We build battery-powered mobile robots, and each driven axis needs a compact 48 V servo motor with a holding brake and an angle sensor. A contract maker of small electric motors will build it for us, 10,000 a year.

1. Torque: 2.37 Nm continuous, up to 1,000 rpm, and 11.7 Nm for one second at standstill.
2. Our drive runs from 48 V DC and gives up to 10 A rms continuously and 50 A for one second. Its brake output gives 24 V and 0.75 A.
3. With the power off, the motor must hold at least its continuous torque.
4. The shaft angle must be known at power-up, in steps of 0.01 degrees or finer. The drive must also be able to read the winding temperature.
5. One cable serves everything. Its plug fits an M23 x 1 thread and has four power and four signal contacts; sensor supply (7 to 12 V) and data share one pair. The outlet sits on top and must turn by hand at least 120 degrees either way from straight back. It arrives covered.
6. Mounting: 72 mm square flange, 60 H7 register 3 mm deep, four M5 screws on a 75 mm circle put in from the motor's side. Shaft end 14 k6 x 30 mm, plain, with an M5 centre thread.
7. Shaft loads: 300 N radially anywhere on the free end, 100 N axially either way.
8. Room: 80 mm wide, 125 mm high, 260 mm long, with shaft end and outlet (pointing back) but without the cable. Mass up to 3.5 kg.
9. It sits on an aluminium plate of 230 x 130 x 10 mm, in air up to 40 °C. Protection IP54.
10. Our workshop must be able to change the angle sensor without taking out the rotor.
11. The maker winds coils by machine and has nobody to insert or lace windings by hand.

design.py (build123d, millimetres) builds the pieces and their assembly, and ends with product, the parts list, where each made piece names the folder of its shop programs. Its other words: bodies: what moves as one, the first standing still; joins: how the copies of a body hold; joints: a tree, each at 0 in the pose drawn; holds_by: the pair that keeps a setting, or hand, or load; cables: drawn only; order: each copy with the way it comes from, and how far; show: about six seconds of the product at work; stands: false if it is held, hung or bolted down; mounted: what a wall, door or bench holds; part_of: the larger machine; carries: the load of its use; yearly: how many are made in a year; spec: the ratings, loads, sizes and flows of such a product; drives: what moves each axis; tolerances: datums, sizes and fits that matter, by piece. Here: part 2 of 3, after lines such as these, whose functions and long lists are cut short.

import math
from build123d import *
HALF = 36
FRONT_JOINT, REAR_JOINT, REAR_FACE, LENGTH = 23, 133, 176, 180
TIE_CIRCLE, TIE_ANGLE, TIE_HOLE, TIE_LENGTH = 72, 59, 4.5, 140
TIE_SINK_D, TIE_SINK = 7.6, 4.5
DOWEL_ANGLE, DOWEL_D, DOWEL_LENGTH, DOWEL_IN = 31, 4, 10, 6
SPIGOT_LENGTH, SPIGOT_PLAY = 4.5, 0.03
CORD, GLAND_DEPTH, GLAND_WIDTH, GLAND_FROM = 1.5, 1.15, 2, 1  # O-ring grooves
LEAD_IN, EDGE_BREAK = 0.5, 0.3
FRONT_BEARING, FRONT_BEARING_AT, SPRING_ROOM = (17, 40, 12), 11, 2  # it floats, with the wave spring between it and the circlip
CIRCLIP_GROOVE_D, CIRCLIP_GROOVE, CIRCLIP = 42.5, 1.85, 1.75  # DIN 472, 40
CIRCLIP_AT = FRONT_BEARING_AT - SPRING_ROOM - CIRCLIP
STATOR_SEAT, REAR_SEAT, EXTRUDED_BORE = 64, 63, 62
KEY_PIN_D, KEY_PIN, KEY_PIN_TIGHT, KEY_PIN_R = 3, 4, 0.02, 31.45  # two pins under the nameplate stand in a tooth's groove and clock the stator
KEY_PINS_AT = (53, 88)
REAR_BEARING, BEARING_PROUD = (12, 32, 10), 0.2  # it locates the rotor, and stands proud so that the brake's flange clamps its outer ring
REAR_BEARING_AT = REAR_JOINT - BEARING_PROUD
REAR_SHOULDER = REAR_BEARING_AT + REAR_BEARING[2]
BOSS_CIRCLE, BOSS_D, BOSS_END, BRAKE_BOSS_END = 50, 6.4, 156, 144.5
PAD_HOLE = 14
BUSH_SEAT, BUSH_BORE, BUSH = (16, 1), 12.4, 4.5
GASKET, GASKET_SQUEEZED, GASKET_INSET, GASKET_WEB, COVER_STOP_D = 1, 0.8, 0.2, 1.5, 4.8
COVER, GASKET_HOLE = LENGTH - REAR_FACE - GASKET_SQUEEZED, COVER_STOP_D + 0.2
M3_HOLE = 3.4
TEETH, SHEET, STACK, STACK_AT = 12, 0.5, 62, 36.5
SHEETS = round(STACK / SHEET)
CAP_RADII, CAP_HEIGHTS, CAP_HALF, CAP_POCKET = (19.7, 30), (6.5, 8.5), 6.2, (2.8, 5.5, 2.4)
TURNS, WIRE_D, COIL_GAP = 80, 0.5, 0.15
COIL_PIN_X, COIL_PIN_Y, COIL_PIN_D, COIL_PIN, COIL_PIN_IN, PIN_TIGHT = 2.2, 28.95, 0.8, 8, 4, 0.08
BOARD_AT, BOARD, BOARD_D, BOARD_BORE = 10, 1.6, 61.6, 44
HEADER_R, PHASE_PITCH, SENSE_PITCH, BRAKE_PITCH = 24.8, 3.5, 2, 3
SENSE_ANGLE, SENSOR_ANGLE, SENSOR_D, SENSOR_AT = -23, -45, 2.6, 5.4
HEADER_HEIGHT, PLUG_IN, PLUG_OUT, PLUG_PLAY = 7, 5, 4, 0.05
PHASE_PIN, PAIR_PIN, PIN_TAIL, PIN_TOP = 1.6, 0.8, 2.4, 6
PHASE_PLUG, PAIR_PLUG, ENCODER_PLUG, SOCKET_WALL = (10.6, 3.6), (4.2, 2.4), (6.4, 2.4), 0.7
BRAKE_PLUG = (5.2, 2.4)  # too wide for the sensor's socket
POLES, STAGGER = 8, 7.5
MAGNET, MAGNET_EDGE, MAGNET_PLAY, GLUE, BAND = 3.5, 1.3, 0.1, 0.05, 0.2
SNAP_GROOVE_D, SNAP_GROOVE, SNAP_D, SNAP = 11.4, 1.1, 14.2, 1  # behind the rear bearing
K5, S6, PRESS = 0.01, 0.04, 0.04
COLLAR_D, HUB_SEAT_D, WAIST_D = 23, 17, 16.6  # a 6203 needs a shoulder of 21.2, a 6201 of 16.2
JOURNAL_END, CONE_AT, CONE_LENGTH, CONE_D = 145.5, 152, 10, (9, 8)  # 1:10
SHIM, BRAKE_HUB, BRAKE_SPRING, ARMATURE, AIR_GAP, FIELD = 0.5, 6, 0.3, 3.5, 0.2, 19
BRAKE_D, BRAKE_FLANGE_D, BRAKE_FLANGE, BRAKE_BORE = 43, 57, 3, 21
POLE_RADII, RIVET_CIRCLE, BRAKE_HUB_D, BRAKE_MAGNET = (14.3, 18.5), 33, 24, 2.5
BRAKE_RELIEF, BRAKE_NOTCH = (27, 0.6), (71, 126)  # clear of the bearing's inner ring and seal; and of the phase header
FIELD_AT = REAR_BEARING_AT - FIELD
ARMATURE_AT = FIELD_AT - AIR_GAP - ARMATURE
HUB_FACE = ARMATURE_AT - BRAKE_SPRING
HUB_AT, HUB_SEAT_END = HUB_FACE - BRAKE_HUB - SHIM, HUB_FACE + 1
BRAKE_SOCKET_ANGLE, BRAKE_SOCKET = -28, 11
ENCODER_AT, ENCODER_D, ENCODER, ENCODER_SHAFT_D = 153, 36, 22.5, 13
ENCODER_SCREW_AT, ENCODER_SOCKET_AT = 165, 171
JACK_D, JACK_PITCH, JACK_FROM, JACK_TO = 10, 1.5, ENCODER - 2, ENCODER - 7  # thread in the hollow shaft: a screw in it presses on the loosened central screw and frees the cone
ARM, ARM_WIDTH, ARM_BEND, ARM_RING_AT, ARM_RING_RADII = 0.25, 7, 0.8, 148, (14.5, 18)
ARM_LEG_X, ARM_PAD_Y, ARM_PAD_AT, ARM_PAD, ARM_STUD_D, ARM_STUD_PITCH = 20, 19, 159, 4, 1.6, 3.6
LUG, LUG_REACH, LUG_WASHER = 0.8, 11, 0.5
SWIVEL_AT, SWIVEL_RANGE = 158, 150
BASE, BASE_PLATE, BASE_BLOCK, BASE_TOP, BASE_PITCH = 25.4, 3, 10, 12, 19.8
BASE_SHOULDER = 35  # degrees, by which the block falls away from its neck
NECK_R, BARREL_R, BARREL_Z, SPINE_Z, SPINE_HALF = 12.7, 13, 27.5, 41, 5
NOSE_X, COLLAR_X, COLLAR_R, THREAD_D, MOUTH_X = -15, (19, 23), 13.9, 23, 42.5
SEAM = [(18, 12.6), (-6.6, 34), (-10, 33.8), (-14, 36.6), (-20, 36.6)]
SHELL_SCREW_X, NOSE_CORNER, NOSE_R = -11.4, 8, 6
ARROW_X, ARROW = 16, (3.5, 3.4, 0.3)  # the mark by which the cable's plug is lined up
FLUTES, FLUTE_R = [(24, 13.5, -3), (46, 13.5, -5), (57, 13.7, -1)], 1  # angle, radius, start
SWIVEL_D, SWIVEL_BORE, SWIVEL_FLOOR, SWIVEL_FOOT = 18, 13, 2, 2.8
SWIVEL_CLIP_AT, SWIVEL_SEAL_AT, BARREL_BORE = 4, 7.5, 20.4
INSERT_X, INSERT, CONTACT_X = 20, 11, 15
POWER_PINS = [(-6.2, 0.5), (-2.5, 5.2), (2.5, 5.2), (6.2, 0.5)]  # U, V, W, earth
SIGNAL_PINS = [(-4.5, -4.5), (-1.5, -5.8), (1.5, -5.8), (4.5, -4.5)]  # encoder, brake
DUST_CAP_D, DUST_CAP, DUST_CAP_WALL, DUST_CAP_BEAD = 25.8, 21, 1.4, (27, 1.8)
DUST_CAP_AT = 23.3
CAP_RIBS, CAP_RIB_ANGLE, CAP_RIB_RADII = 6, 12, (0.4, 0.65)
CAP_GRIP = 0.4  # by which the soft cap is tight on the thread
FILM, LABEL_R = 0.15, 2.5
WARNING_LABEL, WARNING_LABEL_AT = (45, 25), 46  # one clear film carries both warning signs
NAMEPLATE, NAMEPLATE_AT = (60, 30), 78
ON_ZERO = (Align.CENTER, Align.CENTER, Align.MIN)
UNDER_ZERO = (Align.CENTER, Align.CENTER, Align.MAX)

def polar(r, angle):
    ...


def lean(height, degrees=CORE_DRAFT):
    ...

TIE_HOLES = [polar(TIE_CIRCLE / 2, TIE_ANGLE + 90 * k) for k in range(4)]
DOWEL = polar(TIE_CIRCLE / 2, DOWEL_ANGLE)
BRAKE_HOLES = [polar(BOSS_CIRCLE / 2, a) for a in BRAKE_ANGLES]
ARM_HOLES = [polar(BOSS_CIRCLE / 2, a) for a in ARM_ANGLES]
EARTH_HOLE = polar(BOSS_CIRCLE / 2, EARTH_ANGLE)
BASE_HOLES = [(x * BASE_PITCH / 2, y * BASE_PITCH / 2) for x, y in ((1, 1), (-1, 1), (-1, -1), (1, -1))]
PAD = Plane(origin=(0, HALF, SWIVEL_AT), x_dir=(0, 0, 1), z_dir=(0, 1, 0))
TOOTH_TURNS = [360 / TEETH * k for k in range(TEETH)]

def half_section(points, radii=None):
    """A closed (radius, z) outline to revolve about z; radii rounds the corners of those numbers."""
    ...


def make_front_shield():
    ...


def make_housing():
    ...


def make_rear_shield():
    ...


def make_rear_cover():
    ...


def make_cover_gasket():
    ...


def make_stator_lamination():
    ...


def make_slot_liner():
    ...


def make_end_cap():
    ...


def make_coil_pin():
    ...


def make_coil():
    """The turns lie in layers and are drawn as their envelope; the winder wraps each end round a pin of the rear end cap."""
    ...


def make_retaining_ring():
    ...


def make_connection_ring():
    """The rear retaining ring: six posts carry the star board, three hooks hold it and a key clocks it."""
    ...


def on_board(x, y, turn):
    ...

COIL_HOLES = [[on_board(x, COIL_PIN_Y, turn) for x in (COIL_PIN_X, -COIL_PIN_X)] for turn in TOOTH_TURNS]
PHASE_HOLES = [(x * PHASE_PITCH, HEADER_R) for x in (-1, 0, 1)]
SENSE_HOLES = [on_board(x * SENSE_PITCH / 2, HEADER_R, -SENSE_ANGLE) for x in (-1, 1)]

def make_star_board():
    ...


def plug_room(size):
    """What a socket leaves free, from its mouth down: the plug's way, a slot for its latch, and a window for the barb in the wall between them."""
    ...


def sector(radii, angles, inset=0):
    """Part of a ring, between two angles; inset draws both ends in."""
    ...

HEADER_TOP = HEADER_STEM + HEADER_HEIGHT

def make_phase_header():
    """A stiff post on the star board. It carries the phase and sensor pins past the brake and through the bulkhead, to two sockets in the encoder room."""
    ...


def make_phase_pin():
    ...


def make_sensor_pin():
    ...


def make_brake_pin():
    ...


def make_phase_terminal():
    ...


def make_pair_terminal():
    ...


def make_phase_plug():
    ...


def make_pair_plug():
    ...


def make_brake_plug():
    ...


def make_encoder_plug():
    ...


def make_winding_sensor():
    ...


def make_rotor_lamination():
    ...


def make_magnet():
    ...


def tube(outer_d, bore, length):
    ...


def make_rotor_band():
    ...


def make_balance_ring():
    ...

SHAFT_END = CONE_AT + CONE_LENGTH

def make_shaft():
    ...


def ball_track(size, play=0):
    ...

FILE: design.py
def bearing_inner(size):
    bore, outside, width = size
    with BuildPart() as ring:
        add(tube(bore + 0.32 * (outside - bore), bore, width))
        chamfer(ring.edges().filter_by(GeomType.CIRCLE).group_by(SortBy.RADIUS)[0], 0.3)
        add(ball_track(size, 0.05), mode=Mode.SUBTRACT)
    return ring.part


def bearing_outer(size):
    """The outer ring with balls and both seals."""
    bore, outside, width = size
    r, lip, rim = outside / 2, (bore + 0.32 * (outside - bore)) / 2 + 0.05, outside / 2 - 0.12 * (outside - bore)
    rib = (lip + rim) / 2
    face = [(lip, 0.7), (rib - 0.4, 0.7), (rib, 0.3), (rim - 0.5, 0.3), (rim - 0.3, 0.6), (rim, 0.6), (rim, 0), (r - 0.3, 0), (r, 0.3)]
    with BuildPart() as ring:
        revolve(half_section([*face, *[(x, width - z) for x, z in face[::-1]]]), Axis.Z)
        add(ball_track(size))
    return ring.part


def make_front_bearing_inner():
    return bearing_inner(FRONT_BEARING)


def make_front_bearing_outer():
    return bearing_outer(FRONT_BEARING)


def make_rear_bearing_inner():
    return bearing_inner(REAR_BEARING)


def make_rear_bearing_outer():
    return bearing_outer(REAR_BEARING)


def make_circlip():
    r = CIRCLIP_GROOVE_D / 2
    lugs = [polar(r - 3.6, a) for a in (-20, 20)]
    with BuildPart() as clip:
        with BuildSketch():
            Circle(r)
            with Locations((0.7, 0)):
                Circle(r - 3.2, mode=Mode.SUBTRACT)
            with Locations(*lugs):
                Circle(2.6)
                Circle(1.25, mode=Mode.SUBTRACT)
            Polygon((0, 0), polar(r + 2, -11), polar(r + 2, 11), align=None, mode=Mode.SUBTRACT)
        extrude(amount=CIRCLIP)
    return clip.part


def split_ring(outer_d, bore, thickness):
    with BuildPart() as ring:
        add(tube(outer_d, bore, thickness))
        Box(outer_d, 2.5, thickness, align=(Align.MIN, Align.CENTER, Align.MIN), mode=Mode.SUBTRACT)
    return ring.part


def make_snap_ring():
    return split_ring(SNAP_D, SNAP_GROOVE_D, SNAP)


def wave_ring(outer_d, bore, thickness, height):
    """A gapped ring of three waves."""
    swing = (height - thickness) / 2
    rims = [Edge.make_spline([Vector(*polar(d / 2, a), swing * (1 - math.sin(math.radians(3 * a)))) for a in range(10, 351, 10)]) for d in (bore, outer_d)]
    with BuildPart() as spring:
        add(Solid.extrude(Face.make_surface_from_curves(*rims), (0, 0, thickness)))
    return spring.part


PRELOAD = 0.2  # by which the wave springs are drawn into what they press


def make_wave_spring():
    """It presses the rotor back against the locating bearing, harder than the rated thrust pulls, so the brake keeps its gap."""
    return wave_ring(FRONT_BEARING[1] - 0.5, 33, 0.6, SPRING_ROOM + PRELOAD)


def o_ring(bore):
    with BuildPart() as ring:
        Torus((bore + CORD) / 2, CORD / 2)
    return ring.part


def make_front_seal():
    return o_ring(STATOR_SEAT - 2 * CORD)


def make_rear_seal():
    return o_ring(REAR_SEAT - 2 * CORD)


# Permanent-magnet brake, drawn released

def make_brake_shim():
    return tube(BRAKE_HUB_D, HUB_SEAT_D + 0.1, SHIM)


def make_brake_hub():
    with BuildPart() as hub:
        bore, boss, rim = HUB_SEAT_D / 2, BRAKE_HUB_D / 2, RIVET_CIRCLE / 2 + 2.5
        revolve(half_section([(bore + LEAD_IN, 0), (boss, 0), (boss, BRAKE_HUB - 2), (rim, BRAKE_HUB - 2), (rim, BRAKE_HUB), (bore, BRAKE_HUB), (bore, LEAD_IN)]), Axis.Z)
        with PolarLocations(RIVET_CIRCLE / 2, 3):
            Hole(1, BRAKE_HUB)
        with PolarLocations(RIVET_CIRCLE / 2, 3, 60):
            Hole(2, BRAKE_HUB)
    return hub.part


def make_brake_spring():
    with BuildPart() as spring:
        add(tube(RIVET_CIRCLE + 6, RIVET_CIRCLE - 6, BRAKE_SPRING))
        with PolarLocations(RIVET_CIRCLE / 2, 6):
            Hole(1)
    return spring.part


def make_brake_armature():
    with BuildPart() as armature:
        add(tube(BRAKE_D - 0.5, BRAKE_BORE, ARMATURE))
        with PolarLocations(RIVET_CIRCLE / 2, 3):
            Hole(2, ARMATURE)
        with Locations((0, 0, ARMATURE)):
            with PolarLocations(RIVET_CIRCLE / 2, 3, 60):
                CounterBoreHole(1, 2, ARMATURE - 2)
    return armature.part


def make_brake_rivet():
    grip = 2 + BRAKE_SPRING
    with BuildPart() as rivet:
        revolve(half_section([(0, -0.8), (1.2, -0.8), (1.7, 0), (1, 0), (1, grip), (1.7, grip), (1.2, grip + 0.8), (0, grip + 0.8)]), Axis.Z)
    return rivet.part


BRAKE_SOCKET_PLACE = Rot(0, 0, BRAKE_SOCKET_ANGLE) * Pos(0, HEADER_R)
BRAKE_PINS = [on_board(x * BRAKE_PITCH / 2, HEADER_R, BRAKE_SOCKET_ANGLE) for x in (-1, 1)]


def make_brake_outer_pole():
    """Its flange is piloted in the rear shield, and clamps the outer ring of the locating bearing."""
    back, rim = FIELD - BRAKE_FLANGE, (BRAKE_FLANGE_D - SPIGOT_PLAY) / 2
    relief, floor = BRAKE_RELIEF[0] / 2, FIELD - BRAKE_RELIEF[1]
    with BuildPart() as pole:
        revolve(half_section([(POLE_RADII[1], 0), (BRAKE_D / 2, 0), (BRAKE_D / 2, back), (rim, back), (rim, FIELD - LEAD_IN), (rim - LEAD_IN, FIELD),
                              (relief, FIELD), (relief, floor), (BRAKE_BORE / 2, floor), (BRAKE_BORE / 2, back), (POLE_RADII[1], back)]), Axis.Z)
        extrude(sector((BRAKE_D / 2, rim + 1), BRAKE_NOTCH), FIELD, dir=(0, 0, 1), mode=Mode.SUBTRACT)
        with Locations(*BRAKE_HOLES):
            Hole(M3_HOLE / 2, FIELD)
    return pole.part


INNER_POLE, POLE_PLATE = FIELD - BRAKE_FLANGE - BRAKE_MAGNET, 2.5


def make_brake_inner_pole():
    with BuildPart() as pole:
        revolve(half_section([(BRAKE_BORE / 2, 0), (POLE_RADII[0], 0), (POLE_RADII[0], INNER_POLE - POLE_PLATE), (POLE_RADII[1] - 0.5, INNER_POLE - POLE_PLATE),
                              (POLE_RADII[1] - 0.5, INNER_POLE), (BRAKE_BORE / 2, INNER_POLE)]), Axis.Z)
    return pole.part


def make_brake_magnet():
    return tube(2 * POLE_RADII[1] - 1, BRAKE_BORE, BRAKE_MAGNET)


def make_brake_coil():
    return tube(2 * POLE_RADII[1], 2 * POLE_RADII[0], INNER_POLE - POLE_PLATE - 1)


def make_brake_socket():
    with BuildPart() as socket:
        Box(BRAKE_PLUG[0] + SOCKET_WALL, BRAKE_PLUG[1] + 2 * SOCKET_WALL, BRAKE_SOCKET, align=ON_ZERO)
        add(plug_room(BRAKE_PLUG).moved(Pos(0, 0, BRAKE_SOCKET)), mode=Mode.SUBTRACT)
        with Locations(*[(way * BRAKE_PITCH / 2, 0, BRAKE_SOCKET) for way in (-1, 1)]):
            Hole(PAIR_PIN / 2, HEADER_HEIGHT + PIN_TAIL)
    return socket.part


# Encoder; z = 0 at the mouth of its cone

ENCODER_SOCKET = Plane(origin=(0, ENCODER_D / 2, ENCODER_SOCKET_AT - ENCODER_AT), x_dir=(1, 0, 0), z_dir=(0, 1, 0))
ARM_PADS = [Plane(origin=(0, way * ARM_PAD_Y, ARM_PAD_AT - ENCODER_AT), x_dir=(1, 0, 0), z_dir=(0, way, 0)) for way in (1, -1)]


def make_encoder_body():
    r, bore, foot = ENCODER_D / 2, (ENCODER_SHAFT_D + 0.06) / 2, 0.4
    end = foot + ENCODER
    with BuildPart() as body:
        revolve(half_section([(bore, foot), (13, foot), (13, foot + 1.5), (r, foot + 1.5), (r, end - 1), (r - 1, end), (bore, end), (bore, 12.05),
                              (bore + 2, 12.05), (bore + 2, 9.95), (bore, 9.95)]), Axis.Z)
        add(ENCODER_SOCKET * plug_room(ENCODER_PLUG), mode=Mode.SUBTRACT)
        with Locations(*ARM_PADS):  # pads with the studs that hold the torque arm
            Box(ARM_WIDTH, ARM_PAD, 2, align=UNDER_ZERO)
            with GridLocations(ARM_STUD_PITCH, 0, 2, 1):
                Cylinder(ARM_STUD_D / 2, ARM, align=ON_ZERO)
    return body.part


def make_encoder_shaft():
    r, core, seat, foot = ENCODER_SHAFT_D / 2, (JACK_D - JACK_PITCH) / 2, ENCODER_SCREW_AT - ENCODER_AT, SHAFT_END - ENCODER_AT + 1
    cone = lambda z: (CONE_D[0] - K5 + (CONE_D[1] - CONE_D[0]) * (z + ENCODER_AT - CONE_AT) / CONE_LENGTH) / 2
    with BuildPart() as shaft:
        revolve(half_section([(cone(0), 0), (r, 0), (r, 10), (r + 1.9, 10), (r + 1.9, 12), (r, 12), (r, JACK_FROM), (JACK_D / 2, JACK_FROM),
                              (JACK_D / 2, JACK_TO), (core, JACK_TO), (core, seat),
                              (2.25, seat), (2.25, foot), (cone(foot), foot)]), Axis.Z)
    return shaft.part


def make_encoder_arm():
    """A stator coupling, stiff in torsion only: two legs on the shield's posts give in x, two on the encoder give in y, and the free ring between them gives along the shaft."""
    ring, feet = ARM_RING_AT - ENCODER_AT + ARM / 2, BOSS_END - ENCODER_AT + ARM / 2
    root, pad = sum(ARM_RING_RADII) / 2, ARM_PAD_Y + ARM / 2
    to_post = [(root, ring), (ARM_LEG_X, ring), (ARM_LEG_X, feet), ((BOSS_CIRCLE + ARM_WIDTH) / 2, feet)]
    to_encoder = [(root, ring), (pad, ring), (pad, ARM_PAD_AT + ARM_PAD / 2 - ENCODER_AT)]
    with BuildPart() as arm:
        with Locations((0, 0, ring - ARM / 2)):
            add(tube(2 * ARM_RING_RADII[1], 2 * ARM_RING_RADII[0], ARM))
        for plane, leg in ((Plane.XZ, to_post), (Plane.YZ, to_encoder)):
            for way in (1, -1):
                with BuildSketch(plane):
                    with BuildLine():
                        FilletPolyline(*[(way * r, z) for r, z in leg], radius=ARM_BEND)
                    trace(line_width=ARM)
                extrude(amount=ARM_WIDTH / 2, both=True)
        with Locations(*[(*p, feet) for p in ARM_HOLES]):
            Cylinder(M3_HOLE / 2, 2 * ARM, mode=Mode.SUBTRACT)
        with Locations(*ARM_PADS):
            with GridLocations(ARM_STUD_PITCH, 0, 2, 1):
                Cylinder(ARM_STUD_D / 2, 4 * ARM, mode=Mode.SUBTRACT)
    return arm.part


def make_earth_lug():
    with BuildPart() as lug:
        with BuildSketch():
            SlotCenterPoint((2.5, 0), (0, 0), 6)
            Circle(1.6, mode=Mode.SUBTRACT)
        extrude(amount=LUG)
        with Locations((5, 0, 1.8)):
            Cylinder(1.8, LUG_REACH - 5, rotation=(0, 90, 0), align=ON_ZERO)
    return lug.part


def make_earth_washer():
    return tube(7, 3.2, LUG_WASHER)


def make_lead_bush():
    r, flange, bore, seat = PAD_HOLE / 2 - 0.1, BUSH_SEAT[0] / 2 - 0.1, BUSH_BORE / 2, -BUSH_SEAT[1]
    with BuildPart() as bush:
        revolve(half_section([(bore, -0.1), (flange, -0.1), (flange, seat), (r, seat), (r, -BUSH), (bore, -BUSH)], {0: 0.5, 5: 0.5}), Axis.Z)
    return bush.part


# Connector

def along_barrel(x):
    return Plane(origin=(x, 0, BARREL_Z), x_dir=(0, 1, 0), z_dir=(1, 0, 0))


def make_connector_base():
    bore = (SWIVEL_D + 0.06) / 2
    with BuildPart() as base:
        with BuildSketch():
            RectangleRounded(BASE, BASE, 2.5)
        extrude(amount=BASE_TOP)
        neck, corner = NECK_R - 0.3, NECK_R + 6
        revolve(half_section([(0, 0), (corner, 0), (corner, BASE_BLOCK - lean(corner - neck, BASE_SHOULDER)), (neck, BASE_BLOCK), (neck, BASE_TOP), (0, BASE_TOP)]),
                Axis.Z, mode=Mode.INTERSECT)
        with Locations(*[Rot(0, 0, a) * Pos(NECK_R + 0.4, 0, BASE_BLOCK - 2.5) for a in (22, 202)]):  # lugs for the turning tool
            Box(2.4, 2.4, BASE_TOP - BASE_BLOCK + 2.5, align=ON_ZERO)
        with BuildSketch(Plane.XY.offset(BASE_PLATE)):  # room for the screw heads
            with PolarLocations(math.hypot(*BASE_HOLES[0]) + 3, 4, 45):
                SlotCenterToCenter(6, 6.4)
        extrude(amount=BASE_TOP, mode=Mode.SUBTRACT)
        with Locations(*BASE_HOLES):
            Hole(1.6, BASE_TOP)
        revolve(half_section([(0, 0), (PAD_HOLE / 2, 0), (PAD_HOLE / 2, SWIVEL_FLOOR), (bore, SWIVEL_FLOOR), (bore, SWIVEL_CLIP_AT), (bore + 0.65, SWIVEL_CLIP_AT),
                              (bore + 0.65, SWIVEL_CLIP_AT + 1), (bore, SWIVEL_CLIP_AT + 1), (bore, BASE_TOP - 1.5), (bore + 0.7, BASE_TOP), (0, BASE_TOP)]),
                Axis.Z, mode=Mode.SUBTRACT)
        add(tube(22.5, 18.5, GLAND_DEPTH), mode=Mode.SUBTRACT)
    return base.part


def elbow_whole():
    """Both shells of the elbow as one, hollow."""
    with BuildPart() as elbow:
        with BuildSketch(along_barrel(NOSE_X)):
            Circle(BARREL_R)
            top = SPINE_Z - BARREL_Z
            Polygon(polar(BARREL_R, 42), (SPINE_HALF, top), (-SPINE_HALF, top), polar(BARREL_R, 138), align=None)
        extrude(amount=COLLAR_X[1] - NOSE_X)
        with BuildSketch() as plan:  # the rounded nose
            side = BARREL_R + 0.5
            Polygon((NOSE_X, NOSE_CORNER - side), (NOSE_X + NOSE_CORNER, -side), (MOUTH_X, -side), (MOUTH_X, side), (NOSE_X + NOSE_CORNER, side),
                    (NOSE_X, side - NOSE_CORNER), align=None)
            fillet([v for v in plan.vertices() if v.X < 0], NOSE_R)
        extrude(amount=SPINE_Z + 1, mode=Mode.INTERSECT)
        with Locations(along_barrel(NOSE_X)):  # the spine runs out toward the collar
            Cone(BARREL_R + 5, BARREL_R + 0.2, COLLAR_X[1] - NOSE_X, align=ON_ZERO, mode=Mode.INTERSECT)
        with Locations((0, 0, BASE_TOP + 0.2)):
            Cylinder(NECK_R, BARREL_Z - BASE_TOP - 0.2, align=ON_ZERO)
        with Locations(along_barrel(COLLAR_X[0])):
            Cone(BARREL_R - 0.1, COLLAR_R, 2, align=ON_ZERO)
        with Locations(along_barrel(COLLAR_X[0] + 2)):
            Cylinder(COLLAR_R, COLLAR_X[1] - COLLAR_X[0] - 2, align=ON_ZERO)
            Cylinder(THREAD_D / 2, MOUTH_X - COLLAR_X[0] - 2, align=ON_ZERO)
        with Locations(along_barrel(-7.5)):
            Cylinder(BARREL_BORE / 2 - 0.7, MOUTH_X, align=ON_ZERO, mode=Mode.SUBTRACT)
        with Locations(along_barrel(INSERT_X)):
            Cylinder(BARREL_BORE / 2, MOUTH_X, align=ON_ZERO, mode=Mode.SUBTRACT)
        revolve(half_section([(0, BASE_TOP), (SWIVEL_BORE / 2, BASE_TOP), (SWIVEL_BORE / 2 + 2, BASE_TOP + 3), (SWIVEL_BORE / 2 + 2, BARREL_Z), (0, BARREL_Z)]),
                Axis.Z, mode=Mode.SUBTRACT)
    return elbow.part


def under_seam(lift=0):
    with BuildPart() as block:
        with BuildSketch(Plane.XZ):
            Polygon(*[(x, z + lift) for x, z in SEAM], (SEAM[-1][0], 0), (SEAM[0][0], 0), align=None)
        extrude(amount=2 * BARREL_R, both=True)
    return block.part


def make_connector_elbow():
    r, root = SWIVEL_D / 2, SWIVEL_D / 2 - GLAND_DEPTH
    with BuildPart() as elbow:
        add(elbow_whole())
        add(under_seam(), mode=Mode.INTERSECT)
        seal = (SWIVEL_SEAL_AT - GLAND_WIDTH / 2, SWIVEL_SEAL_AT + GLAND_WIDTH / 2)
        revolve(half_section([(SWIVEL_BORE / 2, SWIVEL_FOOT), (r - 0.3, SWIVEL_FOOT), (r, SWIVEL_FOOT + 0.3), (r, SWIVEL_CLIP_AT), (root, SWIVEL_CLIP_AT),
                              (root, SWIVEL_CLIP_AT + 1.05), (r, SWIVEL_CLIP_AT + 1.05), (r, seal[0]), (root, seal[0]), (root, seal[1]), (r, seal[1]),
                              (r, BASE_TOP + 0.2), (SWIVEL_BORE / 2, BASE_TOP + 0.2)]), Axis.Z)
        with Locations((SHELL_SCREW_X, 0, SPINE_Z)):
            Hole(1.25, 11.5)
    return elbow.part


def flute(length):
    with BuildPart() as groove:
        revolve(half_section([(0, 0), (FLUTE_R, 1.5), (FLUTE_R, length - 1.5), (0, length)]), Axis.Z)
    return groove.part


def make_connector_barrel():
    with BuildPart() as barrel:
        add(elbow_whole())
        add(under_seam(), mode=Mode.SUBTRACT)
        with BuildPart(mode=Mode.SUBTRACT):  # the open seam between the shells
            add(under_seam(0.5))
            with Locations(along_barrel(NOSE_X + 2.5)):
                Cylinder(BARREL_R - 0.9, MOUTH_X, align=ON_ZERO, mode=Mode.SUBTRACT)
        with BuildPart(mode=Mode.SUBTRACT):  # grip flutes
            for angle, r, start in FLUTES:
                with Locations(*[along_barrel(start) * Pos(*polar(r, a)) for a in (angle, 180 - angle)]):
                    add(flute(COLLAR_X[0] - start))
        with Locations(*[(14, way * (BARREL_R + 1.4), BARREL_Z) for way in (1, -1)]):  # spanner flats
            Box(6, 4, 12, mode=Mode.SUBTRACT)
        with BuildSketch(Plane.XY.offset(SPINE_Z - ARROW[2])):
            Polygon((ARROW_X, -ARROW[1] / 2), (ARROW_X + ARROW[0], 0), (ARROW_X, ARROW[1] / 2), align=None)
        extrude(amount=1, mode=Mode.SUBTRACT)
        with Locations((SHELL_SCREW_X, 0, SPINE_Z - 0.3)):
            CounterSinkHole(1.35, 2.8, 8, 90)
            Cylinder(2.9, 1, align=ON_ZERO, mode=Mode.SUBTRACT)
    return barrel.part


def make_contact_insert():
    with BuildPart() as insert:
        Cylinder(BARREL_BORE / 2, INSERT, align=ON_ZERO)
        chamfer(insert.edges().filter_by(GeomType.CIRCLE), LEAD_IN)
        for pins, d in ((POWER_PINS, 3.2), (SIGNAL_PINS, 1.8)):
            with Locations(*pins):
                Hole(d / 2, INSERT)
    return insert.part


def contact(pin_d, crimp_d):
    front, tip = INSERT_X + INSERT - CONTACT_X, MOUTH_X - CONTACT_X - 2
    with BuildPart() as pin:
        revolve(half_section([(0, 0), (crimp_d / 2, 0), (crimp_d / 2, front), (pin_d / 2, front), (pin_d / 2, tip - pin_d / 2), (pin_d / 5, tip), (0, tip)]), Axis.Z)
    return pin.part


def make_power_contact():
    return contact(2, 3.2)


def make_signal_contact():
    return contact(1, 1.8)


def make_swivel_clip():
    return split_ring(SWIVEL_D + 1.3, SWIVEL_D - 0.9, 1)


def make_swivel_washer():
    return wave_ring(SWIVEL_D - 0.2, PAD_HOLE + 0.4, 0.3, SWIVEL_FOOT - SWIVEL_FLOOR + PRELOAD)


def make_swivel_seal():
    return o_ring(SWIVEL_D - 2 * CORD)


def make_base_seal():
    return o_ring(19)


def make_protective_cap():
    r, bead, bore = DUST_CAP_D / 2, DUST_CAP_BEAD[0] / 2, (THREAD_D - CAP_GRIP) / 2
    rim, floor = DUST_CAP - DUST_CAP_BEAD[1], DUST_CAP - DUST_CAP_WALL
    with BuildPart() as cap:
        revolve(half_section([(bore + 0.5, 0), (r - 0.1, 0), (r + 0.1, rim), (bead, rim), (bead - 0.05, DUST_CAP), (0, DUST_CAP), (0, floor),
                              (bore, floor), (bore, floor - 2.5), (bore + 0.2, floor - 4)], {4: 0.9}), Axis.Z)
        with PolarLocations(r - 0.2, CAP_RIBS, CAP_RIB_ANGLE):  # grip ribs
            Cone(*CAP_RIB_RADII, rim, align=ON_ZERO)
    return cap.part


# Labels, without their print

def label_outline(size):
    with BuildSketch() as outline:
        RectangleRounded(*size, LABEL_R)
    return outline.sketch


def film(size):
    with BuildPart() as label:
        extrude(label_outline(size), FILM)
    return label.part


def make_warning_label():
    return film(WARNING_LABEL)


def make_nameplate():
    return film(NAMEPLATE)


# Screws and pins

def screw(d, length, head, key, socket):
    """head: its outline from the shank outward and up."""
    top = head[-1][1]
    with BuildPart() as bolt:
        revolve(half_section([(0, -length), (0.38 * d, -length), (d / 2, 0.12 * d - length), *head, (0, top)]), Axis.Z)
        with BuildSketch(Plane.XY.offset(top)):
            RegularPolygon(key / 2, 6, major_radius=False)
        extrude(amount=-socket, mode=Mode.SUBTRACT)
    return bolt.part


def cap_screw(d, length):
    r, key = {3: (2.75, 2.5), 4: (3.5, 3)}[d]
    return screw(d, length, [(d / 2, 0), (r, 0), (r, 0.9 * d), (r - 0.1 * d, d)], key, 0.55 * d)


def button_screw(length):
    return screw(3, length, [(1.5, 0), (2.85, 0), (2.85, 0.3), (2.55, 0.8), (2.05, 1.3), (1.4, 1.65)], 2, 1)


def countersunk_screw(d, length):
    return screw(d, length, [(d / 2, -0.62 * d), (1.12 * d, 0)], {2.5: 1.5, 3: 2}[d], 0.44 * d)


def make_tie_bolt():
    return cap_screw(4, TIE_LENGTH)


def make_encoder_screw():
    return cap_screw(4, 10)


def make_brake_screw():
    return cap_screw(3, 8)


def make_short_screw():
    return button_screw(6)


def make_base_screw():
    return button_screw(8)


def make_cover_screw():
    return countersunk_screw(3, 8)


def make_shell_screw():
    return countersunk_screw(2.5, 10)


def make_dowel():
    with BuildPart() as pin:
        Cylinder(DOWEL_D / 2, DOWEL_LENGTH, align=ON_ZERO)
        chamfer(pin.edges().filter_by(GeomType.CIRCLE), 0.3)
    return pin.part


def make_key_pin():
    with BuildPart() as pin:
        Cylinder(KEY_PIN_D / 2, KEY_PIN, align=ON_ZERO)
        chamfer(pin.edges().filter_by(GeomType.CIRCLE), 0.1)
    return pin.part


# Places
MOTOR = Plane(origin=(0, 0, HALF), x_dir=(-1, 0, 0), z_dir=(0, 1, 0)).location
CONNECTOR = MOTOR * PAD.location
FLIP = Rot(0, 180, 0)
STACK_MIDDLE, STACK_END = STACK_AT + STACK / 2, STACK_AT + STACK
BOARD_TOP = STACK_END + BOARD_AT + BOARD
HEADER_MOUTH, BRAKE_MOUTH = BOARD_TOP + HEADER_TOP, REAR_BEARING_AT + BRAKE_SOCKET
NAMEPLATE_SIDE = 90
MAGNET_TURNS = [STAGGER / 2 + 360 / POLES * k for k in range(POLES)]
ROWS = (FLIP, Location())
GLAND_MIDDLE = GLAND_FROM + GLAND_WIDTH / 2
LUG_TURN, CIRCLIP_TURN = 140, 195


def at(z, spot=(0, 0), turn=0):
    return MOTOR * Rot(0, 0, turn) * Pos(*spot, z)


def on_barrel(x, spot=(0, 0)):
    return CONNECTOR * along_barrel(x).location * Pos(*spot)


if __name__ == "__main__":
    stator_lamination, rotor_lamination, slot_liner, end_cap, coil = make_stator_lamination(), make_rotor_lamination(), make_slot_liner(), make_end_cap(), make_coil()
    magnet, balance_ring, brake_rivet, pair_plug, dowel = make_magnet(), make_balance_ring(), make_brake_rivet(), make_pair_plug(), make_dowel()
    tie_bolt, brake_screw, short_screw, base_screw, cover_screw = make_tie_bolt(), make_brake_screw(), make_short_screw(), make_base_screw(), make_cover_screw()
    power_contact, signal_contact = make_power_contact(), make_signal_contact()
    phase_pin, sensor_pin, brake_pin, coil_pin, key_pin = make_phase_pin(), make_sensor_pin(), make_brake_pin(), make_coil_pin(), make_key_pin()
    phase_terminal, pair_terminal = make_phase_terminal(), make_pair_terminal()
    assembly = Compound(children=[
        at(FRONT_JOINT) * make_housing(),  # Housing-1
        at(0) * make_front_shield(),  # Front shield-1

        at(0) * make_rear_shield(),  # Rear shield-1
        at(REAR_FACE + GASKET_SQUEEZED - GASKET) * make_cover_gasket(),  # Cover gasket-1
        at(LENGTH - COVER) * make_rear_cover(),  # Rear cover-1
        at(FRONT_JOINT + GLAND_MIDDLE) * make_front_seal(),  # Front seal-1
        at(REAR_JOINT - GLAND_MIDDLE) * make_rear_seal(),  # Rear seal-1
        *[at(z, DOWEL) * dowel for z in (FRONT_JOINT + DOWEL_IN - DOWEL_LENGTH, REAR_JOINT - DOWEL_IN)],  # Dowel
        *[at(z, (0, KEY_PIN_R), NAMEPLATE_SIDE) * Rot(-90, 0, 0) * key_pin for z in KEY_PINS_AT],  # Key pin
        *[at(TIE_SINK, spot) * FLIP * tie_bolt for spot in TIE_HOLES],  # Tie bolt
        *[at(LENGTH - 0.04, spot) * cover_screw for spot in TIE_HOLES],  # Cover screw
        *[at(STACK_AT + SHEET * i, turn=turn) * stator_lamination for turn in TOOTH_TURNS for i in range(SHEETS)],  # Stator lamination
        *[at(STACK_MIDDLE, turn=turn) * side * slot_liner for turn in TOOTH_TURNS for side in ROWS],  # Slot liner
        *[at(z, turn=turn) * side * end_cap for turn in TOOTH_TURNS for z, side in zip((STACK_AT, STACK_END), ROWS)],  # End cap
        *[at(STACK_MIDDLE, turn=turn) * coil for turn in TOOTH_TURNS],  # Coil
        *[at(STACK_END + CAP_HEIGHTS[1] - COIL_PIN_IN, spot) * coil_pin for pair in COIL_HOLES for spot in pair],  # Coil pin
        at(STACK_AT) * FLIP * make_retaining_ring(),  # Retaining ring-1
        at(STACK_END) * make_connection_ring(),  # Connection ring-1
        at(STACK_END + BOARD_AT) * make_star_board(),  # Star board-1
        at(STACK_END + SENSOR_AT, (0, HEADER_R), -SENSOR_ANGLE) * make_winding_sensor(),  # Winding sensor-1
        at(BOARD_TOP) * make_phase_header(),  # Phase header-1
        at(HEADER_MOUTH, (0, HEADER_R)) * make_phase_plug(),  # Phase plug-1
        at(HEADER_MOUTH, (0, HEADER_R), -SENSE_ANGLE) * pair_plug,  # Pair plug-1
        at(BRAKE_MOUTH) * BRAKE_SOCKET_PLACE * make_brake_plug(),  # Brake plug-1
        *[at(BOARD_TOP, spot) * phase_pin for spot in PHASE_HOLES],  # Phase pin
        *[at(BOARD_TOP, spot) * sensor_pin for spot in SENSE_HOLES],  # Sensor pin
        *[at(BRAKE_MOUTH - HEADER_HEIGHT, spot) * brake_pin for spot in BRAKE_PINS],  # Brake pin
        *[at(HEADER_MOUTH, spot) * phase_terminal for spot in PHASE_HOLES],  # Phase terminal
        *[at(z, spot) * pair_terminal for z, spots in ((HEADER_MOUTH, SENSE_HOLES), (BRAKE_MOUTH, BRAKE_PINS)) for spot in spots],  # Pair terminal
        at(0) * make_shaft(),  # Shaft-1
        *[at(STACK_MIDDLE) * row * Pos(0, 0, SHEET * i) * rotor_lamination for row in ROWS for i in range(SHEETS // 2)],  # Rotor lamination
        *[at(STACK_MIDDLE) * row * Rot(0, 0, turn) * Pos(0, 0, MAGNET_PLAY) * magnet for row in ROWS for turn in MAGNET_TURNS],  # Magnet
        *[at(STACK_MIDDLE) * row * Pos(0, 0, STACK / 2) * balance_ring for row in ROWS],  # Balance ring
        at(STACK_AT) * make_rotor_band(),  # Rotor band-1
        at(FRONT_BEARING_AT) * make_front_bearing_inner(),  # Front bearing inner-1
        at(FRONT_BEARING_AT) * make_front_bearing_outer(),  # Front bearing outer-1
        at(CIRCLIP_AT, turn=CIRCLIP_TURN) * make_circlip(),  # Circlip-1
        at(REAR_SHOULDER) * make_snap_ring(),  # Snap ring-1
        at(REAR_BEARING_AT) * make_rear_bearing_inner(),  # Rear bearing inner-1
        at(REAR_BEARING_AT) * make_rear_bearing_outer(),  # Rear bearing outer-1
        at(CIRCLIP_AT + CIRCLIP, turn=CIRCLIP_TURN) * make_wave_spring(),  # Wave spring-1
        at(HUB_AT) * make_brake_shim(),  # Brake shim-1
        at(HUB_AT + SHIM) * make_brake_hub(),  # Brake hub-1
        at(HUB_FACE) * make_brake_spring(),  # Brake spring-1
        at(ARMATURE_AT) * make_brake_armature(),  # Brake armature-1
        *[at(HUB_FACE - (0 if k % 2 else 2), (RIVET_CIRCLE / 2, 0), 60 * k) * brake_rivet for k in range(6)],  # Brake rivet
        at(FIELD_AT) * make_brake_outer_pole(),  # Brake outer pole-1
        at(FIELD_AT) * make_brake_inner_pole(),  # Brake inner pole-1
        at(FIELD_AT + 1) * make_brake_coil(),  # Brake coil-1
        at(FIELD_AT + INNER_POLE) * make_brake_magnet(),  # Brake magnet-1
        at(REAR_BEARING_AT) * BRAKE_SOCKET_PLACE * make_brake_socket(),  # Brake socket-1
        *[at(REAR_BEARING_AT - BRAKE_FLANGE, spot) * FLIP * brake_screw for spot in BRAKE_HOLES],  # Brake screw
        at(ENCODER_AT) * make_encoder_body(),  # Encoder body-1
        at(ENCODER_AT) * make_encoder_shaft(),  # Encoder shaft-1
        at(ENCODER_AT) * make_encoder_arm(),  # Encoder arm-1
        at(ENCODER_SCREW_AT) * make_encoder_screw(),  # Encoder screw-1
        at(ENCODER_AT) * ENCODER_SOCKET.location * make_encoder_plug(),  # Encoder plug-1
        *[at(BOSS_END + ARM, spot) * short_screw for spot in ARM_HOLES],  # Short screw
        at(BOSS_END, EARTH_HOLE) * Rot(0, 0, LUG_TURN) * make_earth_lug(),  # Earth lug-1
        at(BOSS_END + LUG, EARTH_HOLE) * make_earth_washer(),  # Earth washer-1
        at(BOSS_END + LUG + LUG_WASHER, EARTH_HOLE) * short_screw,  # Short screw-3
        CONNECTOR * make_lead_bush(),  # Lead bush-1
        CONNECTOR * make_connector_base(),  # Connector base-1
        CONNECTOR * Pos(0, 0, GLAND_DEPTH / 2) * make_base_seal(),  # Base seal-1
        *[CONNECTOR * Pos(*spot, BASE_PLATE) * base_screw for spot in BASE_HOLES],  # Base screw
        CONNECTOR * Pos(0, 0, SWIVEL_FLOOR) * make_swivel_washer(),  # Swivel washer-1
        CONNECTOR * Pos(0, 0, SWIVEL_CLIP_AT) * make_swivel_clip(),  # Swivel clip-1
        CONNECTOR * Pos(0, 0, SWIVEL_SEAL_AT) * make_swivel_seal(),  # Swivel seal-1
        CONNECTOR * make_connector_elbow(),  # Connector elbow-1
        CONNECTOR * make_connector_barrel(),  # Connector barrel-1
        CONNECTOR * Pos(SHELL_SCREW_X, 0, SPINE_Z - 0.3) * make_shell_screw(),  # Shell screw-1
        on_barrel(INSERT_X) * make_contact_insert(),  # Contact insert-1
        *[on_barrel(CONTACT_X, spot) * power_contact for spot in POWER_PINS],  # Power contact
        *[on_barrel(CONTACT_X, spot) * signal_contact for spot in SIGNAL_PINS],  # Signal contact
        on_barrel(DUST_CAP_AT) * make_protective_cap(),  # Protective cap-1
        CONNECTOR * Pos(WARNING_LABEL_AT - SWIVEL_AT, 0) * make_warning_label(),  # Warning label-1
        at(0, turn=NAMEPLATE_SIDE) * PAD.location * Pos(NAMEPLATE_AT - SWIVEL_AT, 0) * make_nameplate(),  # Nameplate-1
    ])


def spot(place, x=0, y=0, z=0):
    return [round(v, 3) for v in (place * Pos(x, y, z)).position]


def way(place, x, y, z):
    return [round(b - a, 3) for a, b in zip(spot(place), spot(place, x, y, z))]


def copies(name, count, first=1):
    return [f"{name}-{k}" for k in range(first, first + count)]


def put(names, direction=None, travel=0, **more):
    step = {"put": [names] if isinstance(names, str) else names, **more}
    return {**step, "from": direction, "travel": travel} if direction else step


def stacked(names, direction):
    return [put(names[0]), *[put(name, direction, 2) for name in names[1:]]]


def made(folder, material, finish, **more):
    return {"folder": folder, "material": material, "finish": finish, **more}


def bought(name, material, finish, **more):
    return {"bought": name, "material": material, "finish": finish, **more}


FRONT, BACK, UP = way(MOTOR, 0, 0, -1), way(MOTOR, 0, 0, 1), [0, 0, 1]
PAINT, NYLON, PBT = "#55636c paint", "PA6-GF30 V0", "PBT-GF30 V0"
FIELD_UNIT, ARMATURE_UNIT = "permanent-magnet holding brake 3.2 Nm 24 V 12 W, field unit", "permanent-magnet holding brake 3.2 Nm, armature unit"
ENCODER_UNIT = "absolute encoder 36 mm, 18 bit, 7 to 12 V 1 W, two-wire digital, M10 jacking thread in its hollow shaft"
RECEPTACLE = "M23 angled swivel receptacle, 4 power contacts 30 A and 4 signal contacts"
TOOTH_STACKS = [copies("Stator lamination", SHEETS, 1 + SHEETS * k) for k in range(TEETH)]
ROTOR_PACKS = [copies("Rotor lamination", SHEETS // 2, 1 + SHEETS // 2 * k) for k in range(2)]
MAGNET_ROWS = [copies("Magnet", POLES, 1 + POLES * k) for k in range(2)]
FIELD_PARTS = ["Brake outer pole-1", "Brake inner pole-1", "Brake coil-1", "Brake magnet-1", "Brake socket-1", *copies("Brake pin", 2)]
HEADER_PINS = [*copies("Phase pin", 3), *copies("Sensor pin", 2)]
PLUGS = {"Phase plug-1": copies("Phase terminal", 3), "Pair plug-1": copies("Pair terminal", 2), "Brake plug-1": copies("Pair terminal", 2, 3)}
ARMATURE_PARTS = ["Brake hub-1", "Brake spring-1", "Brake armature-1", *copies("Brake rivet", 6)]
CONTACTS = [*copies("Power contact", 4), *copies("Signal contact", 4)]


def tooth_steps(k):
    tooth = at(0, turn=TOOTH_TURNS[k])
    steps = stacked(TOOTH_STACKS[k], BACK)
    steps += [put(f"Slot liner-{2 * k + 1}", way(tooth, -1, 0, 0), 8), put(f"Slot liner-{2 * k + 2}", way(tooth, 1, 0, 0), 8),
              put(f"End cap-{2 * k + 1}", FRONT, 5), put(f"End cap-{2 * k + 2}", BACK, 5), put(copies("Coil pin", 2, 2 * k + 1), BACK, 6),
              put(f"Coil-{k + 1}", in_place="wound")]
    return [{"group": f"tooth {k + 1}", "steps": steps}, put(f"@tooth {k + 1}", BACK if k else None, 90)]


def plug_steps(name, housing, travel):
    return [{"group": name, "steps": [put(housing), put(PLUGS[housing], BACK, 10)]}, put(f"@{name}", BACK, travel)]


def through_connector(x, y, pin, depth=0):
    """From the pad's hole at x, y up the neck and round the bend to a contact."""
    return [["frame", spot(CONNECTOR, x, y, -depth), UP], ["elbow", spot(CONNECTOR, x, y, BASE_TOP + 3), UP],
            ["elbow", spot(on_barrel(CONTACT_X, pin)), way(CONNECTOR, 1, 0, 0)]]


def point(x, y, z, direction=(0, 0, 1)):
    return ["frame", spot(MOTOR, x, y, z), way(MOTOR, *direction)]


def lead(d, colour, *points):
    return {"d": d, "finish": f"{colour} plastic", "through": list(points)}


PLUG_TOP = HEADER_MOUTH + PLUG_OUT
ENCODER_PLUG_TOP = ENCODER_D / 2 + PLUG_OUT
phase_leads = [lead(2.2, colour, point(x, y, PLUG_TOP), *through_connector(dx, dy, pin))
               for colour, (x, y), dx, dy, pin in zip(("black", "brown", "grey"), PHASE_HOLES, (-0.8, -2, -1.8), (-3.8, -1, 1.8), POWER_PINS)]
earth_lead = lead(2.2, "green", point(*[a + b for a, b in zip(EARTH_HOLE, polar(LUG_REACH, LUG_TURN))], BOSS_END + 1.8, (*polar(1, LUG_TURN), 0)),
                  *through_connector(0.2, 4.2, POWER_PINS[3], 1.5))
brake_leads = [lead(1.3, colour, point(x, y, BRAKE_MOUTH + PLUG_OUT), point(x - 3.5, y - 0.8, 156, (-0.5, 0.1, 1)),
                    *through_connector(dx, dy, pin))
               for colour, (x, y), dx, dy, pin in zip(("red", "blue"), BRAKE_PINS, (4.2, 3), (1.4, 3.2), SIGNAL_PINS[2:])]
encoder_leads = [lead(1, colour, point(x, ENCODER_PLUG_TOP, ENCODER_SOCKET_AT, (0, 1, 0)), *through_connector(4.4, x - 2.4, pin, 2))
                 for colour, x, pin in zip(("white", "blue"), (0.8, 2.3), SIGNAL_PINS[:2])]
sensor_leads = [lead(1, colour, point(x, y, PLUG_TOP), point(x + 3.5, y + 4, 163, (0.5, 0.3, 1)), point(end, ENCODER_PLUG_TOP, ENCODER_SOCKET_AT, (0, -1, 0)))
                for colour, (x, y), end in zip(("yellow", "orange"), SENSE_HOLES, (-2.3, -0.8))]

product = {
    "name": "Servo motor, 72 mm flange, 2.37 Nm, 48 V, with brake and absolute encoder",
    "yearly": 10000,
    "pieces": {
        "Housing": made("housing", "aluminium 6063-T6", PAINT),
        "Front shield": made("front_shield", "aluminium A380", "aluminium"),
        "Rear shield": made("rear_shield", "aluminium A380", PAINT),
        "Rear cover": made("rear_cover", "aluminium A380", PAINT),
        "Cover gasket": made("cover_gasket", "rubber FKM", "dark grey rubber"),
        "Shaft": made("shaft", "steel C45", "steel"),
        "Stator lamination": made("stator_lamination", "electrical steel M400-50A", "steel"),
        "Rotor lamination": made("rotor_lamination", "electrical steel M400-50A", "steel"),
        "Slot liner": made("slot_liner", "PPSU", "white plastic"),
        "End cap": made("end_cap", NYLON, "#e6dcc0 plastic"),
        "Retaining ring": made("retaining_ring", NYLON, "#e6dcc0 plastic"),
        "Connection ring": made("connection_ring", NYLON, "#e6dcc0 plastic"),
        "Star board": made("star_board", "FR4", "green plastic"),
        "Phase header": made("phase_header", "PPS-GF40", "black plastic"),
        "Balance ring": made("balance_ring", "brass C360", "brass"),
        "Protective cap": made("protective_cap", "LDPE", "#55636c plastic", flexible=True),
        "Warning label": made("warning_label", "PET", "clear"),
        "Nameplate": made("nameplate", "PET", "light grey plastic"),
        "Coil": bought(f"enamelled copper wire {WIRE_D} mm, class H, {TURNS} turns", "copper", "copper", grams=22),
        "Coil pin": bought(f"knurled terminal pin {COIL_PIN_D} x {COIL_PIN}, tinned", "phosphor bronze", "tin"),
        "Magnet": bought("NdFeB arc magnet N45UH, 30.8 x 12 x 3.5, nickel plated", "steel", "nickel"),
        "Rotor band": bought("glass banding tape 0.2 thick, in resin", "glass fabric", "#d9d2a0 plastic", grams=2.8),
        "Winding sensor": bought("PT1000 temperature sensor with radial leads", "ceramic", "blue plastic", grams=0.1),
        "Phase pin": bought("knurled contact pin 1.6 x 32.4, 15 A, 45 A peak", "brass", "gold"),
        "Phase terminal": bought("crimp socket terminal 1.6 mm, 15 A, 45 A peak", "brass", "gold"),
        "Phase plug": bought("3-pole keyed power plug, 3.5 pitch, 15 A, 45 A peak", PBT, "#e0b020 plastic"),
        "Sensor pin": bought("knurled contact pin 0.8 x 32.4, 2 A", "brass", "tin"),
        "Pair terminal": bought("crimp socket terminal 0.8 mm, 2 A", "brass", "tin"),
        "Pair plug": bought("2-pole keyed plug, 2.0 pitch, 2 A", PBT, "white plastic"),
        "Brake plug": bought("2-pole keyed plug, 3.0 pitch, 2 A", PBT, "black plastic"),
        "Encoder plug": bought("4-pole keyed plug, 1.5 pitch, 1 A", PBT, "white plastic"),  # drawn without its four terminals
        "Lead bush": bought("open cable bush for a 14 hole", "PA6", "black plastic"),
        "Earth washer": {"bought": "DIN137 M3"},
        "Brake shim": bought("shim ring DIN 988 17 x 24, 0.2 to 0.8 thick", "steel", "steel"),  # picked from the gauged shaft, armature and field, before the hub is pressed on
        "Earth lug": bought("crimp ring terminal M3, 1.5 mm2", "copper", "tin"),
        "Front bearing inner": {"bought": "BEARING 6203", "finish": "steel"},  # both bearings are sealed and greased for life; this one is C3, the rear one has normal play
        "Front bearing outer": {"bought": "BEARING 6203", "finish": "blackened steel"},
        "Rear bearing inner": {"bought": "BEARING 6201", "finish": "steel"},
        "Rear bearing outer": {"bought": "BEARING 6201", "finish": "blackened steel"},
        "Circlip": bought("circlip DIN 472 40 x 1.75", "spring steel", "blackened steel", flexible=True),
        "Snap ring": bought("snap ring SW 12", "spring steel", "blackened steel", flexible=True),
        "Wave spring": bought("wave spring washer for a 40 bearing, 4 free, 150 N at 2 mm", "spring steel", "steel", flexible=True),
        "Front seal": {"bought": "ORING 61x1.5", "material": "rubber FKM"},
        "Rear seal": {"bought": "ORING 60x1.5", "material": "rubber FKM"},
        "Base seal": {"bought": "ORING 19x1.5", "material": "rubber FKM"},
        "Swivel seal": {"bought": "ORING 15x1.5", "material": "rubber FKM"},
        "Brake outer pole": bought(FIELD_UNIT, "steel", "zinc steel"),
        "Brake inner pole": bought(FIELD_UNIT, "steel", "zinc steel"),
        "Brake coil": bought(FIELD_UNIT, "copper", "copper", grams=26),
        "Brake magnet": bought(FIELD_UNIT, "steel", "nickel"),
        "Brake socket": bought(FIELD_UNIT, PBT, "black plastic"),
        "Brake pin": bought(FIELD_UNIT, "brass", "tin"),
        "Brake hub": bought(ARMATURE_UNIT, "steel", "blackened steel"),
        "Brake spring": bought(ARMATURE_UNIT, "spring steel", "steel"),
        "Brake armature": bought(ARMATURE_UNIT, "steel", "steel"),
        "Brake rivet": bought(ARMATURE_UNIT, "steel", "steel"),
        "Encoder body": bought(ENCODER_UNIT, "aluminium", "#2a5caa plastic", grams=50),
        "Encoder shaft": bought(ENCODER_UNIT, "stainless steel", "steel",
                                threads=[{"male": False, "d": JACK_D, "pitch": JACK_PITCH, "from": [0, 0, JACK_FROM], "to": [0, 0, JACK_TO]}]),
        "Encoder arm": bought(ENCODER_UNIT, "stainless spring steel 301", "steel"),
        "Connector base": bought(RECEPTACLE, "zinc", PAINT),
        "Connector elbow": bought(RECEPTACLE, "zinc", PAINT, threads=[{"male": False, "d": 2.5, "pitch": 0.45, "from": [SHELL_SCREW_X, 0, 35], "to": [SHELL_SCREW_X, 0, 29.5]}]),
        "Connector barrel": bought(RECEPTACLE, "zinc", PAINT),
        "Swivel clip": bought("retaining ring of the receptacle's swivel", "spring steel", "steel", flexible=True),
        "Swivel washer": bought("wave spring washer of the receptacle's swivel", "spring steel", "steel", flexible=True),
        "Contact insert": bought("M23 contact insert, 4 + 4 poles", PBT, "orange plastic"),
        "Power contact": bought("crimp pin contact 2 mm, 30 A", "brass", "gold"),
        "Signal contact": bought("crimp pin contact 1 mm, 7 A", "brass", "gold"),
        "Tie bolt": bought(f"socket head tie bolt M4 x {TIE_LENGTH}, 8.8", "steel", "zinc steel",
                           threads=[{"male": True, "d": 4, "pitch": 0.7, "from": [0, 0, 20 - TIE_LENGTH], "to": [0, 0, -TIE_LENGTH]}]),
        "Encoder screw": {"bought": "ISO4762 M4x10"},
        "Brake screw": {"bought": "ISO4762 M3x8"},
        "Short screw": {"bought": "ISO7380 M3x6"},
        "Base screw": {"bought": "ISO7380 M3x8", "finish": PAINT},
        "Cover screw": {"bought": "ISO10642 M3x8", "finish": PAINT},
        "Shell screw": {"bought": "ISO10642 M2.5x10", "finish": PAINT},
        "Dowel": {"bought": f"ISO2338 {DOWEL_D}x{DOWEL_LENGTH}"},
        "Key pin": bought(f"parallel pin {KEY_PIN_D} m6 x {KEY_PIN}, square ends", "steel", "steel"),  # set with sealing compound
    },
    "bodies": {
        "frame": ["Housing-1"],
        "rotor": ["Shaft-1", *ROTOR_PACKS[0], *ROTOR_PACKS[1], *MAGNET_ROWS[0], *MAGNET_ROWS[1], *copies("Balance ring", 2), "Rotor band-1", "Snap ring-1",
                  "Front bearing inner-1", "Rear bearing inner-1", "Brake shim-1", *ARMATURE_PARTS, "Encoder shaft-1", "Encoder screw-1"],
        "elbow": ["Connector elbow-1", "Connector barrel-1", "Shell screw-1", "Swivel seal-1", "Contact insert-1", *CONTACTS, "Protective cap-1"],
    },
    "joins": [
        *[[a, b, "crimp"] for stack in (*TOOTH_STACKS, *ROTOR_PACKS) for a, b in zip(stack, stack[1:])],  # each sheet's interlocks are pressed into the next in the die
        *[[stack[k], ring, "glue"] for stack in TOOTH_STACKS for k, ring in ((0, "Retaining ring-1"), (-1, "Connection ring-1"))],  # pegged, then bonded by the winding's varnish
        *[[stack[SHEETS // 2], "Housing-1", "glue"] for stack in TOOTH_STACKS],  # a shrink fit over all twelve teeth, with retaining compound
        *[[f"Coil-{k // 2 + 1}", f"{name}-{k + 1}", "tie"] for name in ("Slot liner", "End cap") for k in range(2 * TEETH)],
        *[[f"Coil pin-{k + 1}", other, how] for k in range(2 * TEETH) for other, how in ((f"End cap-{k // 2 * 2 + 2}", "press"), (f"Coil-{k // 2 + 1}", "solder"))],
        *[[name, "Phase header-1", "press"] for name in HEADER_PINS],
        *[[name, "Star board-1", "solder"] for name in (*copies("Coil pin", 2 * TEETH), "Winding sensor-1", *HEADER_PINS)],
        *[[name, housing, "press"] for housing, terminals in PLUGS.items() for name in terminals],  # each is caught by a lance of its own
        ["Star board-1", "Connection ring-1", "snap"], ["Brake socket-1", "Brake outer pole-1", "glue"],
        ["Phase plug-1", "Phase header-1", "snap"], ["Pair plug-1", "Phase header-1", "snap"],
        ["Brake plug-1", "Brake socket-1", "snap"], ["Encoder plug-1", "Encoder body-1", "snap"],
        *[[pack[0], "Shaft-1", "press"] for pack in ROTOR_PACKS],
        *[[name, pack[len(pack) // 2], "magnet"] for row, pack in zip(MAGNET_ROWS, ROTOR_PACKS) for name in row],  # also glued to every sheet of the pack
        *[["Rotor band-1", name, "tie"] for row in MAGNET_ROWS for name in row],
        *[[name, "Shaft-1", "press"] for name in (*copies("Balance ring", 2), "Front bearing inner-1", "Rear bearing inner-1", "Brake hub-1")],
        ["Encoder shaft-1", "Shaft-1", "press"],  # a 1:10 cone, which the central screw draws on
        *[[name, "Housing-1", "press"] for name in (*copies("Dowel", 2), *copies("Key pin", 2))],
        *[[name, "Contact insert-1", "press"] for name in CONTACTS],  # they latch in the insert
        ["Contact insert-1", "Connector barrel-1", "press"],  # it latches in the barrel
        ["Protective cap-1", "Connector barrel-1", "press"],
        *[[name, "Housing-1", "glue"] for name in ("Warning label-1", "Nameplate-1")],
    ],
    "joints": [
        {"name": "shaft", "type": "hinge", "on": "frame", "moves": "rotor", "at": spot(MOTOR), "axis": FRONT},
        {"name": "swivel", "type": "hinge", "on": "frame", "moves": "elbow", "at": spot(CONNECTOR), "axis": UP, "range": [-SWIVEL_RANGE, SWIVEL_RANGE],
         "holds_by": ["Swivel washer-1", "Connector elbow-1"]},  # its end stops are inside the receptacle and aren't drawn
    ],
    # Warm, on a 230 x 130 x 10 aluminium plate in air of 40 C: 2.37 Nm at 8 A (10 A/mm2, 0.38 ohm a phase, 74 W), with the winding at 120 C and the housing at 100 C
    # Peak, at standstill and for a second: 11.7 Nm at 44.3 A, which takes 17.1 of the 19.6 V a phase that 48 V gives; the rated torque holds to 1000 rpm
    # The brake holds 3.2 Nm, 1.35 times the rated torque
    "drives": [{"joint": "shaft", "by": ["Coil-1", "Magnet-1"], "rated": 2.37, "peak": 11.7, "speed": 6000, "brake": True}],
    # Supply, all from the drive through the M23 receptacle; the drive also holds the fuses, the brake's suppressor and the stop circuit:
    #   48 V inverter, 8 A, 44.3 A peak: U, V, W, 1.5 mm2, to the phase header of the star board; four coils in parallel a phase, in star
    #   protective earth, 1.5 mm2, to the lug on bare metal in the rear shield
    #   24 V brake output, 0.5 A: red and blue, 0.5 mm2, to the brake's socket; without it the brake holds
    #   7 to 12 V encoder supply with its data, 0.15 A: white and blue pair to the encoder's plug
    #   PT1000 input of the encoder: yellow and orange pair to the small socket of the phase header
    "cables": [*phase_leads, earth_lead, *brake_leads, *encoder_leads, *sensor_leads],
